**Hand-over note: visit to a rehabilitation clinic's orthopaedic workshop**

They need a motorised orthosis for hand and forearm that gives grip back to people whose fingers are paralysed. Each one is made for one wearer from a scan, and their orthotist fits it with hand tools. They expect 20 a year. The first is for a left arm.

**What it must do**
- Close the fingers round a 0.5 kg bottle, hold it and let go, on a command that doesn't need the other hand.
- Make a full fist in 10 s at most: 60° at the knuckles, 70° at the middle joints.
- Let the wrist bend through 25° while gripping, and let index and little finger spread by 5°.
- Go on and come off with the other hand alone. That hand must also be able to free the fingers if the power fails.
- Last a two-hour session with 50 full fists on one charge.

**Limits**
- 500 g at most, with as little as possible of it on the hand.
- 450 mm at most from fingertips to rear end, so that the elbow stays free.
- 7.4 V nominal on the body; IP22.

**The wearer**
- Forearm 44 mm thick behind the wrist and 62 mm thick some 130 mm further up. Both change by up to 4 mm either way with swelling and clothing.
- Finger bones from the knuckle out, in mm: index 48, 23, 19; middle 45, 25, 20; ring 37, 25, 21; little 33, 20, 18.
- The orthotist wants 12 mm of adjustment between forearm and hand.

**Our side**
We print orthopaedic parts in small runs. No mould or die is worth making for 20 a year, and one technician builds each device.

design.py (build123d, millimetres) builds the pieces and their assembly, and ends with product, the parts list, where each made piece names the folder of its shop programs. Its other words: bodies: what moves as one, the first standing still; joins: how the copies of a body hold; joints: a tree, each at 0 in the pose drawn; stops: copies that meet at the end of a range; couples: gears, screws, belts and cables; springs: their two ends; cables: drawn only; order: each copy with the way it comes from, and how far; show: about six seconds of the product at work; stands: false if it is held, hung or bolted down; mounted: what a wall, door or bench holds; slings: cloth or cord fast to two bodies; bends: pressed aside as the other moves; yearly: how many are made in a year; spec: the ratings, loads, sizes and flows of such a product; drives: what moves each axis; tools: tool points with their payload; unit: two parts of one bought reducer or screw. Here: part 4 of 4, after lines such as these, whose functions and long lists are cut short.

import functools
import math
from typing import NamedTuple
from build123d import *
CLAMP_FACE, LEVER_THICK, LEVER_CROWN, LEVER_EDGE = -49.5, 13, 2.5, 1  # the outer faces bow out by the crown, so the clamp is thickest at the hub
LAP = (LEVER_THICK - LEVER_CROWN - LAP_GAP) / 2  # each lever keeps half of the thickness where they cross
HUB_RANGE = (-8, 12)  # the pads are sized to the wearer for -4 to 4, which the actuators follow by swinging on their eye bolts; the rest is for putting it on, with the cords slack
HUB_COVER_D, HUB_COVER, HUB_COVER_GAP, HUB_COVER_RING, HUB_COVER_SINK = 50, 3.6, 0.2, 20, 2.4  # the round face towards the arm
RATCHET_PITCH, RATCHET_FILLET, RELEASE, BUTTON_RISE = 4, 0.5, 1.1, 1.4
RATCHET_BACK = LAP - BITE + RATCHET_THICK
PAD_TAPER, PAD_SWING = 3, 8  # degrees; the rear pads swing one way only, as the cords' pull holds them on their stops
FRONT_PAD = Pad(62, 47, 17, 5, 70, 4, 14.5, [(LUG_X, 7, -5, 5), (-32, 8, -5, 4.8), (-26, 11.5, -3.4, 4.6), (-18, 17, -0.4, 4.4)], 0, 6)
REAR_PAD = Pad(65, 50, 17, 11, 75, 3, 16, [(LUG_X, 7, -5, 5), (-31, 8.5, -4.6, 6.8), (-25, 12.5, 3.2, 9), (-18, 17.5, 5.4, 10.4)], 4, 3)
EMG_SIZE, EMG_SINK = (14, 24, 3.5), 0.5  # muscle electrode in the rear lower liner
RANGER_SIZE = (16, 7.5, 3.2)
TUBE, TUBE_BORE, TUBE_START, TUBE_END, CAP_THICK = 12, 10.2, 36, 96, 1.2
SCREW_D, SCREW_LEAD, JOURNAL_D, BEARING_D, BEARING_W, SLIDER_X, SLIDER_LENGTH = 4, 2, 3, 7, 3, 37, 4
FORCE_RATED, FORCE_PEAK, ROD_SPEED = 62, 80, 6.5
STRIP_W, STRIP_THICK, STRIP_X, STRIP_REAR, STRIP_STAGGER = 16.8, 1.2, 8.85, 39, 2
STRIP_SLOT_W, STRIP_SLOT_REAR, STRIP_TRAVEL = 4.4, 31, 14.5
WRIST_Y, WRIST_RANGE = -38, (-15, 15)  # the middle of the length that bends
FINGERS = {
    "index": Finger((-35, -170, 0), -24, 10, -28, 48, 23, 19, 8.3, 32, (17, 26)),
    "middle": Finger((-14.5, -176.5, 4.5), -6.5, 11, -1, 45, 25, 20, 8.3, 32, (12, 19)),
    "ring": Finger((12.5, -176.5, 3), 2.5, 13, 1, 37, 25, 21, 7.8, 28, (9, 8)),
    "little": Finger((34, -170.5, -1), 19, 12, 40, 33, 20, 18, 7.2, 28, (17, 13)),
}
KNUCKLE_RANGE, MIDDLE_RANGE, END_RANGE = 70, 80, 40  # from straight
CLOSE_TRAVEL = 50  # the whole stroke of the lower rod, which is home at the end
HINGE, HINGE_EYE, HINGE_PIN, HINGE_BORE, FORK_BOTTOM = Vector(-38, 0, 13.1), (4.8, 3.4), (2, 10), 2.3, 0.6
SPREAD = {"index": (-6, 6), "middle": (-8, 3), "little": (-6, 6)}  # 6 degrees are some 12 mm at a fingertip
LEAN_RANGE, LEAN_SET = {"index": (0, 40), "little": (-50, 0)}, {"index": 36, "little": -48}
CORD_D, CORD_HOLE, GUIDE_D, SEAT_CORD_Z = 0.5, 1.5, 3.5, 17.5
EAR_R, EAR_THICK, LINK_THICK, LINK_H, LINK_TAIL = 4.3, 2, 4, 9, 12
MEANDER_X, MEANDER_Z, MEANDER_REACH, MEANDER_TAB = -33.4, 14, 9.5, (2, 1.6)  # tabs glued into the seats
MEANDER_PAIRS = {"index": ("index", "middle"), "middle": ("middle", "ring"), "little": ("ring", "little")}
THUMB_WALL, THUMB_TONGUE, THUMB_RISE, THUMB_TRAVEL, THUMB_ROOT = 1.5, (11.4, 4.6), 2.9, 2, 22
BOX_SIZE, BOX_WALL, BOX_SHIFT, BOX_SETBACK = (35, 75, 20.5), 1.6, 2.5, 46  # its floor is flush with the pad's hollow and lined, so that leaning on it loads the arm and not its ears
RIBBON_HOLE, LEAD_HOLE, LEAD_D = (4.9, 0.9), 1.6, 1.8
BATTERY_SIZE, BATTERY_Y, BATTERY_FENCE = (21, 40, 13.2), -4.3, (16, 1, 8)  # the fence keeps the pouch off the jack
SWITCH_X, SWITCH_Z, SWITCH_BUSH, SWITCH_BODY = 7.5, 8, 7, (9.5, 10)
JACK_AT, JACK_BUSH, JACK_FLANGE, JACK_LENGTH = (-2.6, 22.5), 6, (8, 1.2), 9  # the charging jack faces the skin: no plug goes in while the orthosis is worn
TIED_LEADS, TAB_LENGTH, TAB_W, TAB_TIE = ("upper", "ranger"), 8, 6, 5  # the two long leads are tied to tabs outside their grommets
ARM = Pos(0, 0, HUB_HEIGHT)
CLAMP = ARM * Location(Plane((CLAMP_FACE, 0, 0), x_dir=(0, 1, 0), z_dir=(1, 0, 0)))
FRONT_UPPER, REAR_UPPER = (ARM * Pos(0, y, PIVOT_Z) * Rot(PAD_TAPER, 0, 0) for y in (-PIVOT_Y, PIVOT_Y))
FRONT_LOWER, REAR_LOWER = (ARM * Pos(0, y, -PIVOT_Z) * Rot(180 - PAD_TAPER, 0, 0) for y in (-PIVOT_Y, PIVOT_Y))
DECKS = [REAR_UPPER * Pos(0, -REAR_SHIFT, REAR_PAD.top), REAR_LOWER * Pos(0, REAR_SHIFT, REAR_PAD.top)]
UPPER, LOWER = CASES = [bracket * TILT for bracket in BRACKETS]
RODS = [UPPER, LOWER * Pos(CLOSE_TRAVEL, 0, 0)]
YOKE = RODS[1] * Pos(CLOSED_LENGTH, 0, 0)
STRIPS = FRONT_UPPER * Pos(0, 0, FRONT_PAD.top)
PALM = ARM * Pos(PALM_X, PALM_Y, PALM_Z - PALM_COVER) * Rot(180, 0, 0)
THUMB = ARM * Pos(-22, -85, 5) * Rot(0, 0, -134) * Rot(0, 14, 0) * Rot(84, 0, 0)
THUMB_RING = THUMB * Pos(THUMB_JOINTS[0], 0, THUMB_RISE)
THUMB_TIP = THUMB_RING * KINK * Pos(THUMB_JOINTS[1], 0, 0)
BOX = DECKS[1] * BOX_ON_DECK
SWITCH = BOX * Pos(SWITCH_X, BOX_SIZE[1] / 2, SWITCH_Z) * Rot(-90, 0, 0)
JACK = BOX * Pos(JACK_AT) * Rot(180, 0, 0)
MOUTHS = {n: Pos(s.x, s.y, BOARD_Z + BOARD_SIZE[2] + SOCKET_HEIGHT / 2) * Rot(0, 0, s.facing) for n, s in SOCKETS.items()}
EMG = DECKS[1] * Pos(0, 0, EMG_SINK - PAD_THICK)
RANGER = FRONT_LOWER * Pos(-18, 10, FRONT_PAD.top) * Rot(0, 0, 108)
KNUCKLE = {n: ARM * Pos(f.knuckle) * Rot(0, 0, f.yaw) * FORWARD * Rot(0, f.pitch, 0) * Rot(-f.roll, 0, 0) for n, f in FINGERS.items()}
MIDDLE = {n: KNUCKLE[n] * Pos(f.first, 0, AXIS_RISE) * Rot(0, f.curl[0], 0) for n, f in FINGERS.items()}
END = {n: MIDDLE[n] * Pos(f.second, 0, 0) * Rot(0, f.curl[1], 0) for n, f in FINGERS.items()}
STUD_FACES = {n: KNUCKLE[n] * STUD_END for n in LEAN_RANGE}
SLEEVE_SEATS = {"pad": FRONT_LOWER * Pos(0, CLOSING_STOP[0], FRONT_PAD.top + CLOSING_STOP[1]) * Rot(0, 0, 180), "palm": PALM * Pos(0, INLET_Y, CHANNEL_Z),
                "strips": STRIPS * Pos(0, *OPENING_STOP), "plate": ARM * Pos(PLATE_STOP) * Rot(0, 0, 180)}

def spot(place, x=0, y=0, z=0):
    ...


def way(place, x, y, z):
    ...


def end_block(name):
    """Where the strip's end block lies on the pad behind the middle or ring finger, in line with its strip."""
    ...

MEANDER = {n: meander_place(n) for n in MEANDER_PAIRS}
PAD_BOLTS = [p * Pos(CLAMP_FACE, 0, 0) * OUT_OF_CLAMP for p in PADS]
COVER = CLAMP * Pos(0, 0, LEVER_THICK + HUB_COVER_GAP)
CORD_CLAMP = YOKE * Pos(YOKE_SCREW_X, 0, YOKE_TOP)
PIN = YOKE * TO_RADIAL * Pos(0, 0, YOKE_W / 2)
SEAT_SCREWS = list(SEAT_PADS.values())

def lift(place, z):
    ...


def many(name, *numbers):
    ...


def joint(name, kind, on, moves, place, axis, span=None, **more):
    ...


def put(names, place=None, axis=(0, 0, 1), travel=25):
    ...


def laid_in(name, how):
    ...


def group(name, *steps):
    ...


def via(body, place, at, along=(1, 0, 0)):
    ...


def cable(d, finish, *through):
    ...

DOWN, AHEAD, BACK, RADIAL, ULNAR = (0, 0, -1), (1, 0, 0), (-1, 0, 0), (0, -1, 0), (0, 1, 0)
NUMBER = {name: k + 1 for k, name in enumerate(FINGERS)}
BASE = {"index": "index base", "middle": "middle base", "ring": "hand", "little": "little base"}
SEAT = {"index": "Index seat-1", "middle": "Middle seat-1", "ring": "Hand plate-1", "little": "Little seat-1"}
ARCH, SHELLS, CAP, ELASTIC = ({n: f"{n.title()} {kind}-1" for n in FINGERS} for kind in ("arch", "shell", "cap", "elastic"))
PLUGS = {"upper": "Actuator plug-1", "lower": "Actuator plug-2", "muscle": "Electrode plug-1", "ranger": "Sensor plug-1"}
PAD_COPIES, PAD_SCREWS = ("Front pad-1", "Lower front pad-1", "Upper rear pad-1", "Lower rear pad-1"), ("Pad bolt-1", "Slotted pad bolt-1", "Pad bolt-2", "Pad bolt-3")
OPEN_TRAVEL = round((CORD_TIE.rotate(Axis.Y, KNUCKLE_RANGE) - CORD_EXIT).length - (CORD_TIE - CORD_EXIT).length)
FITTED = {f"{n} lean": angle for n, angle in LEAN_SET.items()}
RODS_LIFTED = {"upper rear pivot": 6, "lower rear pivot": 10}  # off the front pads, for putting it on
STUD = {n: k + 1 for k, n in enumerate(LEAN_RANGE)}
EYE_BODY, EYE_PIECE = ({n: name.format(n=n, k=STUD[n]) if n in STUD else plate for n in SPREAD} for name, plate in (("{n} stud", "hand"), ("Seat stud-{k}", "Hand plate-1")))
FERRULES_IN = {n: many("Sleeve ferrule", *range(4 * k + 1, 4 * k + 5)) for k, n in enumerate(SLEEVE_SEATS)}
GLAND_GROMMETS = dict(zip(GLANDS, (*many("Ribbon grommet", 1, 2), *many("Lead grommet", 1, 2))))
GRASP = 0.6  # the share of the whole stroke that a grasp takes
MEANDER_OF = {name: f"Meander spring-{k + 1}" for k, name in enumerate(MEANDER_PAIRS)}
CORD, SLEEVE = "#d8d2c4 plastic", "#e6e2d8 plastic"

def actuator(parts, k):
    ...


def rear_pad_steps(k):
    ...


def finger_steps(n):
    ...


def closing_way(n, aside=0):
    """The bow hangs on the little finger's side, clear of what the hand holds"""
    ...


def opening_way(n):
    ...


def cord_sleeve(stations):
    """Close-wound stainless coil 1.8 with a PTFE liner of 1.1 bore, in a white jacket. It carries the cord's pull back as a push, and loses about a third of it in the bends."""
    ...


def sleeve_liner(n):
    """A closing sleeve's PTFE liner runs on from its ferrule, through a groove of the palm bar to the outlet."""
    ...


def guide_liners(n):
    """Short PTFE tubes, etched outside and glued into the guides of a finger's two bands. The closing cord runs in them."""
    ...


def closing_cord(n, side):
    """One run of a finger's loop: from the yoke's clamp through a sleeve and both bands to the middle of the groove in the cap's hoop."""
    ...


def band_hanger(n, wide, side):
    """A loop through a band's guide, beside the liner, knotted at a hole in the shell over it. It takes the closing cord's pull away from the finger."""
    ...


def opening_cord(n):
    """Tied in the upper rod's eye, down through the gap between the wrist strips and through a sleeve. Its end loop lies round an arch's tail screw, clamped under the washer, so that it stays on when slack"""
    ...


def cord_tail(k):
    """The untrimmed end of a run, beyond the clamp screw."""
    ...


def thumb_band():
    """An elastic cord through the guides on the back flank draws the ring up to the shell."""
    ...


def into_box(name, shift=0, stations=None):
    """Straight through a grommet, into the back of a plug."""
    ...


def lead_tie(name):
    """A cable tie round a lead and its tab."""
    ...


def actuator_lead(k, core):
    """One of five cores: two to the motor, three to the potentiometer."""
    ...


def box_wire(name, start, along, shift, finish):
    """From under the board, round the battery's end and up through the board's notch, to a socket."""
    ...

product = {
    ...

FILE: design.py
    "joins": [
        # Medium threadlocker, which a key undoes; the pivot screws and guide nuts get it too
        *[[bolt, f"Pad insert-{k + 1}", "glue"] for k, bolt in enumerate(PAD_SCREWS)],
        ["Hub bolt-1", "Ratchet bar-1", "glue"],
        *[[rack, "Outer lever-1", "glue"] for rack in many("Ratchet rack", 1, 2)],
        *[[*actuator(pair, k), "press"] for k in (1, 2) for pair in (("tube", "housing"), ("bearing", "housing"), ("cap", "tube"), ("nut", "rod"), ("eye", "rod"))],
        # The knurled inserts are melted in with a hot iron
        *[[f"Stud insert-{k}", f"Seat stud-{k}", "press"] for k in (1, 2)],
        *[[f"Pad insert-{k + 1}", c, "press"] for k, c in enumerate(PAD_COPIES)],
        *[[f"Insert M3-{k + 1}", c, "press"] for k, c in enumerate(("Hand plate-1", "Hand plate-1", "Cord yoke-1"))],
        *[[f"Insert M2-{k + 1}", c, "press"] for k, c in enumerate((*(s for s in SHELLS.values() for _ in "12"), "Thumb ring-1", "Thumb tip-1", *ARCH.values()))],
        ["Release pin-1", "Cord yoke-1", "snap"],
        # Liners, electrode, distance sensor and battery sit on adhesive tape and peel off for a change
        *[[a, b, "glue"] for a, b in (("Front liner-1", "Front pad-1"), ("Front liner-2", "Lower front pad-1"), ("Rear liner-1", "Upper rear pad-1"), ("Electrode liner-1", "Lower rear pad-1"), ("Box liner-1", "Controller box-1"),
                                      ("Muscle electrode-1", "Lower rear pad-1"), ("Distance sensor-1", "Lower front pad-1"), ("Battery-1", "Controller box-1"))],
        # The hook straps lie on their loop straps and are peeled off to open the harness
        *[[f"{n} strap-1", piece, "sew"] for n, ends in (("Back", ("Thumb shell-1", "Hand plate-1")), ("Web", ("Palm cover-1", "Hand plate-1")), ("Heel", ("Thumb shell-1",)), ("Edge", ("Hand plate-1",)),
                                                         ("Heel hook", ("Palm cover-1",)), ("Edge hook", ("Palm cover-1",))) for piece in ends],
        ["Palm cover-1", "Palm bar-1", "glue"],
        *[[ferrule, piece, "glue"] for ferrule, piece in zip(sum(FERRULES_IN.values(), []), (*["Lower front pad-1"] * 4, *["Palm bar-1"] * 4, *["Radial strip-1"] * 2, *["Ulnar strip-1"] * 2, *["Hand plate-1"] * 4))],
        *[[c, "Controller box-1", "glue"] for c in (*GLAND_GROMMETS.values(), "Lid gasket-1", "Jack cap-1")],
        *[[c, "Controller lid-1", "glue"] for c in many("Light pipe", 1, 2)],
        *[[f"Hinge pin-{k + 1}", SEAT[n], "press"] for k, n in enumerate(SPREAD)],
        *[[MEANDER_OF[n], SEAT[n], "glue"] for n in SPREAD],
        *[[f"Finger slide-{k}", SEAT[n], "snap"] for n, k in NUMBER.items()],
        *[[ELASTIC[n], CAP[n], "sew"] for n in FINGERS],
    ],
    "joints": [
        joint("open", "slide", "upper rear pad", "upper rod", UPPER * Pos(SLIDER_X, 0, 0), AHEAD, (0, OPEN_TRAVEL), after=FITTED),
        joint("upper rear pivot", "hinge", "upper rear pad", "inner lever", PAD_BOLTS[2], DOWN, (0, 2 * PAD_SWING), holds_by=["Pad washer-3", "Inner lever-1"]),
        joint("release", "slide", "inner lever", "ratchet", lift(CLAMP, LAP), (0, 0, 1), (0, RELEASE)),
        joint("clamp", "hinge", "inner lever", "outer lever", lift(CLAMP, LEVER_THICK / 2), DOWN, HUB_RANGE, holds_by=["Ratchet bar-1", "Ratchet rack-1"], after={"release": RELEASE, **RODS_LIFTED}),
        joint("upper front pivot", "hinge", "outer lever", "upper front pad", PAD_BOLTS[0], DOWN, (-PAD_SWING, PAD_SWING), holds_by=["Front pad-1", "Outer lever-1"], after=RODS_LIFTED),
        joint("lower front pivot", "hinge", "inner lever", "lower front pad", PAD_BOLTS[1], DOWN, (-PAD_SWING, PAD_SWING), holds_by=["Lower front pad-1", "Inner lever-1"], after=RODS_LIFTED),
        joint("lower rear pivot", "hinge", "outer lever", "lower rear pad", PAD_BOLTS[3], DOWN, (0, 2 * PAD_SWING), holds_by=["Pad washer-4", "Outer lever-1"]),
        joint("close", "slide", "lower rear pad", "lower rod", RODS[1] * Pos(SLIDER_X, 0, 0), BACK, (0, CLOSE_TRAVEL), after=FITTED),
        joint("upper lead screw", "hinge", "upper rear pad", "upper screw", UPPER * Pos(TUBE_START, 0, 0), AHEAD),
        joint("lower lead screw", "hinge", "lower rear pad", "lower screw", LOWER * Pos(TUBE_START, 0, 0), AHEAD),
        joint("strip length", "slide", "upper front pad", "strips", STRIPS, (0, -1, 0), (0, STRIP_TRAVEL), holds_by=["Strip screw-3", "Ulnar strip-1"]),
        # Both strips bend along their perforated length, about the wearer's wrist
        joint("wrist", "hinge", "strips", "hand", STRIPS * Pos(STRIP_X, WRIST_Y, STRIP_THICK / 2), AHEAD, WRIST_RANGE, flexes="Ulnar strip-1"),
        # The lean is set once, at the fitting, and no cord moves it: in use, no module turns about its finger.
        *[joint(f"{n} lean", "hinge", "hand", f"{n} stud", STUD_FACES[n], (0, 0, 1), LEAN_RANGE[n], holds_by=[f"Washer M3-{k + 7}", "Hand plate-1"]) for n, k in STUD.items()],
        # The wearer's fingers, and what they close on, swing the seats sideways against the meanders.
        *[joint(f"{n} spread", "hinge", EYE_BODY[n], BASE[n], KNUCKLE[n] * Pos(HINGE), (0, 0, 1), span, holds_by="load") for n, span in SPREAD.items()],
        # Two pairs of ball bearings roll in an arc slot to make each knuckle; the wearer's bones, not the slot, carry the cords' thrust along the finger
        *[joint(f"{n} knuckle", "hinge", BASE[n], f"{n} first", KNUCKLE[n], ULNAR, (0, KNUCKLE_RANGE)) for n in FINGERS],
        *[joint(f"{n} middle joint", "hinge", f"{n} first", f"{n} second", MIDDLE[n] * Pos(0, f.radius + EAR_THICK, 0), ULNAR, (-f.curl[0], MIDDLE_RANGE - f.curl[0])) for n, f in FINGERS.items()],
        *[joint(f"{n} end joint", "hinge", f"{n} second", f"{n} tip", END[n] * Pos(0, f.radius + EAR_THICK, 0), ULNAR, (-f.curl[1], END_RANGE - f.curl[1])) for n, f in FINGERS.items()],
        # The thumb's segments follow the skin of the wearer's thumb, against the elastic cord at its base
        joint("thumb base slide", "slide", "hand", "thumb first", THUMB_RING, AHEAD, (-THUMB_TRAVEL, THUMB_TRAVEL), holds_by="hand"),
        joint("thumb tip slide", "slide", "thumb first", "thumb tip", THUMB_TIP, AHEAD, (-THUMB_TRAVEL, THUMB_TRAVEL), holds_by="hand"),
    ],
    "stops": [
        *[{"joint": "release", "at": at, "between": ["Ratchet bar-1", other]} for at, other in ((0, "Ratchet rack-1"), (RELEASE, "Inner lever-1"))],
        *[{"joint": "clamp", "at": at, "between": ["Outer lever-1", "Inner lever-1"]} for at in HUB_RANGE],
        *[{"joint": f"{n} spread", "at": at, "between": [SEAT[n], EYE_PIECE[n]]} for n, span in SPREAD.items() for at in span],
        *[{"joint": f"{n} lean", "at": at, "between": [EYE_PIECE[n], "Hand plate-1"]} for n, span in LEAN_RANGE.items() for at in span],
    ],
    "couples": [
        *[{"follows": f"{name} lead screw", "drive": drive, "ratio": sense * 360 / SCREW_LEAD, "between": [f"Actuator screw-{k}", f"Actuator nut-{k}"], "unit": True}
          for name, drive, k, sense in (("upper", "open", 1, -1), ("lower", "close", 2, 1))],
        # A cord only pulls. The lower rod bends all three joints of a finger: about 17 mm of its stroke curl it, and the rest turns the knuckle as far as the upper rod pays out.
        # A fist takes 40, 44, 37 and 29 mm of cord, index to little; each loop's slack is set at the yoke so that they end together. The loops are nylon line of 3 N/mm, which shares the pull.
        # The upper rod lifts the knuckles again and the elastics straighten the other joints. The ratios are means
        *[{"follows": f"{n} knuckle", "drive": "open", "ratio": KNUCKLE_RANGE / OPEN_TRAVEL, "cable": True} for n in FINGERS],
        *[{"follows": f"{n} middle joint", "drive": "close", "ratio": (MIDDLE_RANGE - f.curl[0]) / CLOSE_TRAVEL, "cable": True} for n, f in FINGERS.items()],
        *[{"follows": f"{n} end joint", "drive": "close", "ratio": (END_RANGE - f.curl[1]) / CLOSE_TRAVEL, "cable": True} for n, f in FINGERS.items()],
    ],
    # The elastics are stretched over the joints and pull them straight; they never stop them
    "slings": [[ELASTIC[n], f"{n} first", f"{n} tip"] for n in FINGERS],
    "bends": [[ELASTIC[n], piece[n]] for n in FINGERS for piece in (SHELLS, CAP)],
    "springs": [
        {"copy": "Ratchet spring-1", "from": ["ratchet", spot(CLAMP, z=RATCHET_BACK)], "to": ["outer lever", spot(COVER, z=HUB_COVER_SINK)]},
        # Each meander is glued into both of its seats
        *[{"copy": MEANDER_OF[n], **{end: [BASE[finger], spot(MEANDER[n], y=s * (MEANDER_REACH - 1))] for end, finger, s in zip(("from", "to"), MEANDER_PAIRS[n], (-1, 1))}} for n in SPREAD],
        # The radial strip is screwed fast at both ends like the ulnar one, and bends between them
        {"copy": "Radial strip-1", "from": ["strips", spot(STRIPS, -STRIP_X, 0, STRIP_THICK / 2)], "to": ["hand", spot(end_block("middle"), 3.5, 0, 1)]},
    ],
    # Under 62 N the levers give about 8 mm along the cords if the arm takes none of it; the stroke has 6 mm to spare in an empty fist, and more round anything that the hand holds.
    "drives": [{"joint": name, "by": [f"Actuator housing-{k}", f"Actuator rod-{k}"], "rated": FORCE_RATED, "peak": FORCE_PEAK, "speed": ROD_SPEED, "brake": False} for name, k in (("open", 1), ("close", 2))],
    "tools": [{"on": CAP["middle"], "at": spot(END["middle"], 10, 0, -FINGERS["middle"].radius), "payload_kg": 0.5}],  # a bottle in the whole hand's grasp
    # Supply: the 7.4 V pack, through a 1.5 A fuse and the stop switch, feeds the motor rail (0.45 A a motor at the current limit) and, by a regulator, a 3.3 V, 50 mA logic rail.
    # Charging: 5 V, 0.5 A from the jack to a BQ25887, which charges the pack with 0.3 A to 8.4 V, balances it by the centre tap and reads its thermistor; four wires join the pack. The motors stay off meanwhile.
    # Upper and lower motor: channels A and B of the DRV8847, by two cores of each five-core lead, at 70 to 80% of the pack's voltage by pulse width; the other three take each potentiometer to an analogue input.
    # The controller reads both motor currents and the driver's fault pin, and stops a rod at the grip force that is set for the wearer.
    # Muscle electrode: three-core lead to the band-pass amplifier. Distance sensor: blue four-core lead to the I2C port. The stop switch cuts both motors. There are no brakes.
    "cables": [
        *[closing_cord(n, side) for n in FINGERS for side in (-1, 1)],
        *[cord_sleeve(route(n)) for n in FINGERS for route in (closing_way, opening_way)],
        *[sleeve_liner(n) for n in FINGERS],
        *[tube for n in FINGERS for tube in guide_liners(n)],
        *[band_hanger(n, wide, side) for n in FINGERS for wide in (True, False) for side in (-1, 1)],
        *[opening_cord(n) for n in FINGERS],
        *[cord_tail(k) for k in range(7)],
        cable(CORD_D, CORD, via("lower rod", CORD_CLAMP, (2, -2, CORD_D / 2), (0.5, -1, 0)), via("lower rod", ARM, (29, -88, -50), (1, -0.8, 0)),
              via("lower rod", ARM, (55, -102, -51), (1, -0.35, -0.1)), via("lower rod", ARM, (102, -109, -55))),
        thumb_band(),
        *[lead_tie(name) for name in TIED_LEADS],
        *[actuator_lead(k, core) for k in (1, 2) for core in range(5)],
        cable(LEAD_D, "#2c3a9c rubber", via("lower front pad", RANGER, (-RANGER_SIZE[0] / 2, 0, 1.6), BACK), via("lower front pad", FRONT_LOWER, (-13.5, -7, FRONT_PAD.top + 10), (0.2, -0.3, 1)),
              via("lower front pad", FRONT_LOWER, (0, -5, FRONT_PAD.top + 21), (1, 0.4, 0)), via("lower front pad", ARM, (34, -78, -43), (1, 0.4, 0.2)),
              via("lower front pad", ARM, (51, -52, -42), (0.4, 1, 0)), via("lower rear pad", ARM, (57, -6, -42), (-0.1, 1, 0)), via("lower rear pad", ARM, (41, 62, -46), (0, 1, -0.1)), via("lower rear pad", ARM, (58, 99, -53), (0.3, 1, -0.1)),
              *into_box("ranger")),
        cable(LEAD_D, "black rubber", via("lower rear pad", EMG, (0, -EMG_SIZE[1] / 2, -2), RADIAL), via("lower rear pad", EMG, (0, -REAR_PAD.length / 2 + 3, -2), RADIAL),
              via("lower rear pad", DECKS[1], (5, -25.6, -5.4)), via("lower rear pad", DECKS[1], (25, -24.5, -4.6), (1, 0.4, 0.4)), via("lower rear pad", DECKS[1], (29, -19, 7), (-0.2, 0.3, 1)), *into_box("muscle")),
        *[box_wire("battery", (-9.8, BATTERY_Y + BATTERY_SIZE[1] / 2, 10 + 1.2 * k), ULNAR, 1.2 * (k - 1.5), f"{colour} rubber") for k, colour in enumerate(("red", "black", "white", "yellow"))],
        *[box_wire("switch", (SWITCH_X + x, BOX_SIZE[1] / 2 - BOX_WALL - SWITCH_BODY[1] - 2, SWITCH_Z + 0.3), (-0.3, 0, 1), shift, "red rubber") for x, shift in ((-2, -0.6), (2, 0.6))],
        *[box_wire("charge", (JACK_AT[0] + x, JACK_AT[1], JACK_LENGTH + 2.5), (-0.6, 0, 1), shift, finish) for x, shift, finish in ((-1.5, -0.6, "red rubber"), (1.5, 0.6, "black rubber"))],
    ],
    "order": [
        group("lid", put("Controller lid-1"), put(many("Light pipe", 1, 2), BOX)),
        group("controller", put("Controller box-1"), {"put": ["Stop switch-1"], "path": [10 * way(SWITCH, *DOWN), 25 * way(BOX, 0, 0, 1)]}, put("Switch nut-1", SWITCH), put("Charging jack-1", JACK), put("Jack nut-1", BOX),
              put("Jack cap-1", JACK), put("Battery-1", BOX), put("Controller board-1", BOX),
              *[{"put": [c], "path": [2 * way(BOX * MOUTHS[n], *AHEAD), 12 * way(BOX, 0, 0, 1)]} for n, c in PLUGS.items()], put(list(GLAND_GROMMETS.values()), BOX), put("Lid gasket-1", BOX),
              put("@lid", BOX), put(many("Lid washer", 1, 2), BOX), put(many("Lid screw", 1, 2), BOX), put("Box liner-1", BOX, DOWN)),
        group("yoke", put("Cord yoke-1"), put("Insert M3-3", CORD_CLAMP), put("Washer M3-7", CORD_CLAMP), put("Cord screw-1", CORD_CLAMP)),
        group("upper rear", *rear_pad_steps(1)),
        group("lower rear", *rear_pad_steps(2), put("@yoke", YOKE), put("Release pin-1", PIN, travel=30)),
        group("upper front", put("Front pad-1"), put("Pad insert-1", FRONT_UPPER, BACK), put(many("Nut M4", 1, 2, 3, 4), FRONT_UPPER, DOWN), put("Front liner-1", FRONT_UPPER, DOWN)),
        group("lower front", put("Lower front pad-1"), put("Pad insert-2", FRONT_LOWER, BACK), put("Front liner-2", FRONT_LOWER, DOWN), put("Distance sensor-1", FRONT_LOWER),
              put(FERRULES_IN["pad"], SLEEVE_SEATS["pad"], RADIAL)),
        *[step for n in FINGERS for step in finger_steps(n)],
        group("thumb tip", put("Thumb tip-1"), put("Insert M2-10", THUMB_TIP, DOWN, 30)),
        group("thumb ring", put("Thumb ring-1"), put("Insert M2-9", THUMB_RING, DOWN), put("@thumb tip", THUMB_TIP, AHEAD, 30), put("Pivot screw-10", THUMB_TIP, DOWN, 35)),
        group("thumb", put("Thumb shell-1"), put("@thumb ring", THUMB_RING, AHEAD, 30), put("Pivot screw-9", THUMB_RING, DOWN, 35)),
        *[group(f"{n} seat", put(f"Seat stud-{k}"), put(f"Stud insert-{k}", STUD_FACES[n]), put(SEAT[n], KNUCKLE[n], AHEAD), put(f"Hinge pin-{2 * k - 1}", KNUCKLE[n])) for n, k in STUD.items()],
        *[group(f"{n} strip", put(f"{n.title()} strip-1"), put(FERRULES_IN["strips"][2 * k:2 * k + 2], SLEEVE_SEATS["strips"], RADIAL, 8)) for k, n in enumerate(("radial", "ulnar"))],
        group("palm", put("Palm bar-1"), put(FERRULES_IN["palm"], SLEEVE_SEATS["palm"], RADIAL), put("Palm cover-1", PALM, DOWN)),
        group("hand", put(SEAT["ring"]), *[put(f"Insert M3-{k + 1}", place) for k, place in enumerate(SEAT_SCREWS)], put(FERRULES_IN["plate"], SLEEVE_SEATS["plate"], RADIAL),
              put(SEAT["middle"], KNUCKLE["middle"], AHEAD), put("Hinge pin-2", KNUCKLE["middle"]),
              *[step for n, k in STUD.items() for step in (put(f"@{n} seat", STUD_FACES[n], DOWN, 30), put(f"Washer M3-{k + 7}", STUD_FACES[n]), put(f"Stud screw-{k}", STUD_FACES[n]))],
              *[put(MEANDER_OF[n], MEANDER[n]) for n in SPREAD],
              put("@radial strip", SEAT_SCREWS[0]), put("@ulnar strip", SEAT_SCREWS[1]),
              *[put(f"{part}-{k + 1}", place) for k, place in enumerate(SEAT_SCREWS) for part in ("Washer M3", "Seat screw")],
              *[put(f"@{n} module", KNUCKLE[n], AHEAD, 70) for n in FINGERS],
              laid_in("Web strap-1", "wound"), put("@palm", PALM, travel=40), laid_in("Edge hook strap-1", "wound"), laid_in("Heel hook strap-1", "wound"), laid_in("Edge strap-1", "wound"),
              laid_in("Heel strap-1", "wound"), put("@thumb", THUMB, travel=50), laid_in("Back strap-1", "wound")),
        group("outer lever", put("Outer lever-1"), put(many("Ratchet rack", 1, 2), CLAMP)),
        put("Inner lever-1"), put("Ratchet bar-1", CLAMP, DOWN), put("@outer lever", CLAMP, DOWN), put("Hub bolt-1", CLAMP, DOWN), put("Ratchet spring-1", CLAMP), put("Hub cover-1", CLAMP), put(many("Cover screw", 1, 2), CLAMP),
        *[step for k, name in enumerate(("upper front", "lower front", "upper rear", "lower rear"))
          for step in (put(f"@{name}", CLAMP, travel=90), put(f"Pad washer-{k + 1}", CLAMP, DOWN), put(PAD_SCREWS[k], CLAMP, DOWN))],
        {"put": ["@hand"], "path": [0.2 * way(STRIPS, 0, 0, 1), 130 * way(STRIPS, 0, -1, 0)]},
        put(many("Strip screw", 1, 2, 3, 4), STRIPS, travel=35),
        *[laid_in(f"{size} cord band-{k}", "threaded") for k in NUMBER.values() for size in ("Narrow", "Wide")],
    ],
    "show": [
        {"move": {"release": RELEASE}, "seconds": 0.2},
        {"move": {"clamp": 2 * RATCHET_PITCH, **RODS_LIFTED}, "seconds": 0.4},
        {"move": dict.fromkeys(("clamp", *RODS_LIFTED), 0), "seconds": 0.4},
        {"move": {"release": 0, **FITTED}, "seconds": 0.5},
        {"move": {"index spread": SPREAD["index"][0], "middle spread": SPREAD["middle"][0] / 2, "little spread": SPREAD["little"][1]}, "seconds": 0.4},
        {"move": {f"{n} spread": 0 for n in SPREAD}, "seconds": 0.4},
        {"move": {"open": GRASP * OPEN_TRAVEL, "close": GRASP * CLOSE_TRAVEL, "wrist": -10}, "seconds": GRASP * CLOSE_TRAVEL / ROD_SPEED, "steady": True},
        {"move": {"open": 0, "close": 0, "wrist": 0}, "seconds": GRASP * CLOSE_TRAVEL / ROD_SPEED, "steady": True},
    ],
    "stands": False,
    "mounted": ["Upper rear pad-1"],  # it is worn: the forearm carries all four pads
    "spec": {
        "grams": 400,
        "volts": 7.4,
        "ip": 22,
        "loads": [{"on": f"Bracket-{k + 1}", "newtons": FORCE_PEAK, "way": way(case, *AHEAD), "at": case.position} for k, case in enumerate(CASES)],
    },
}
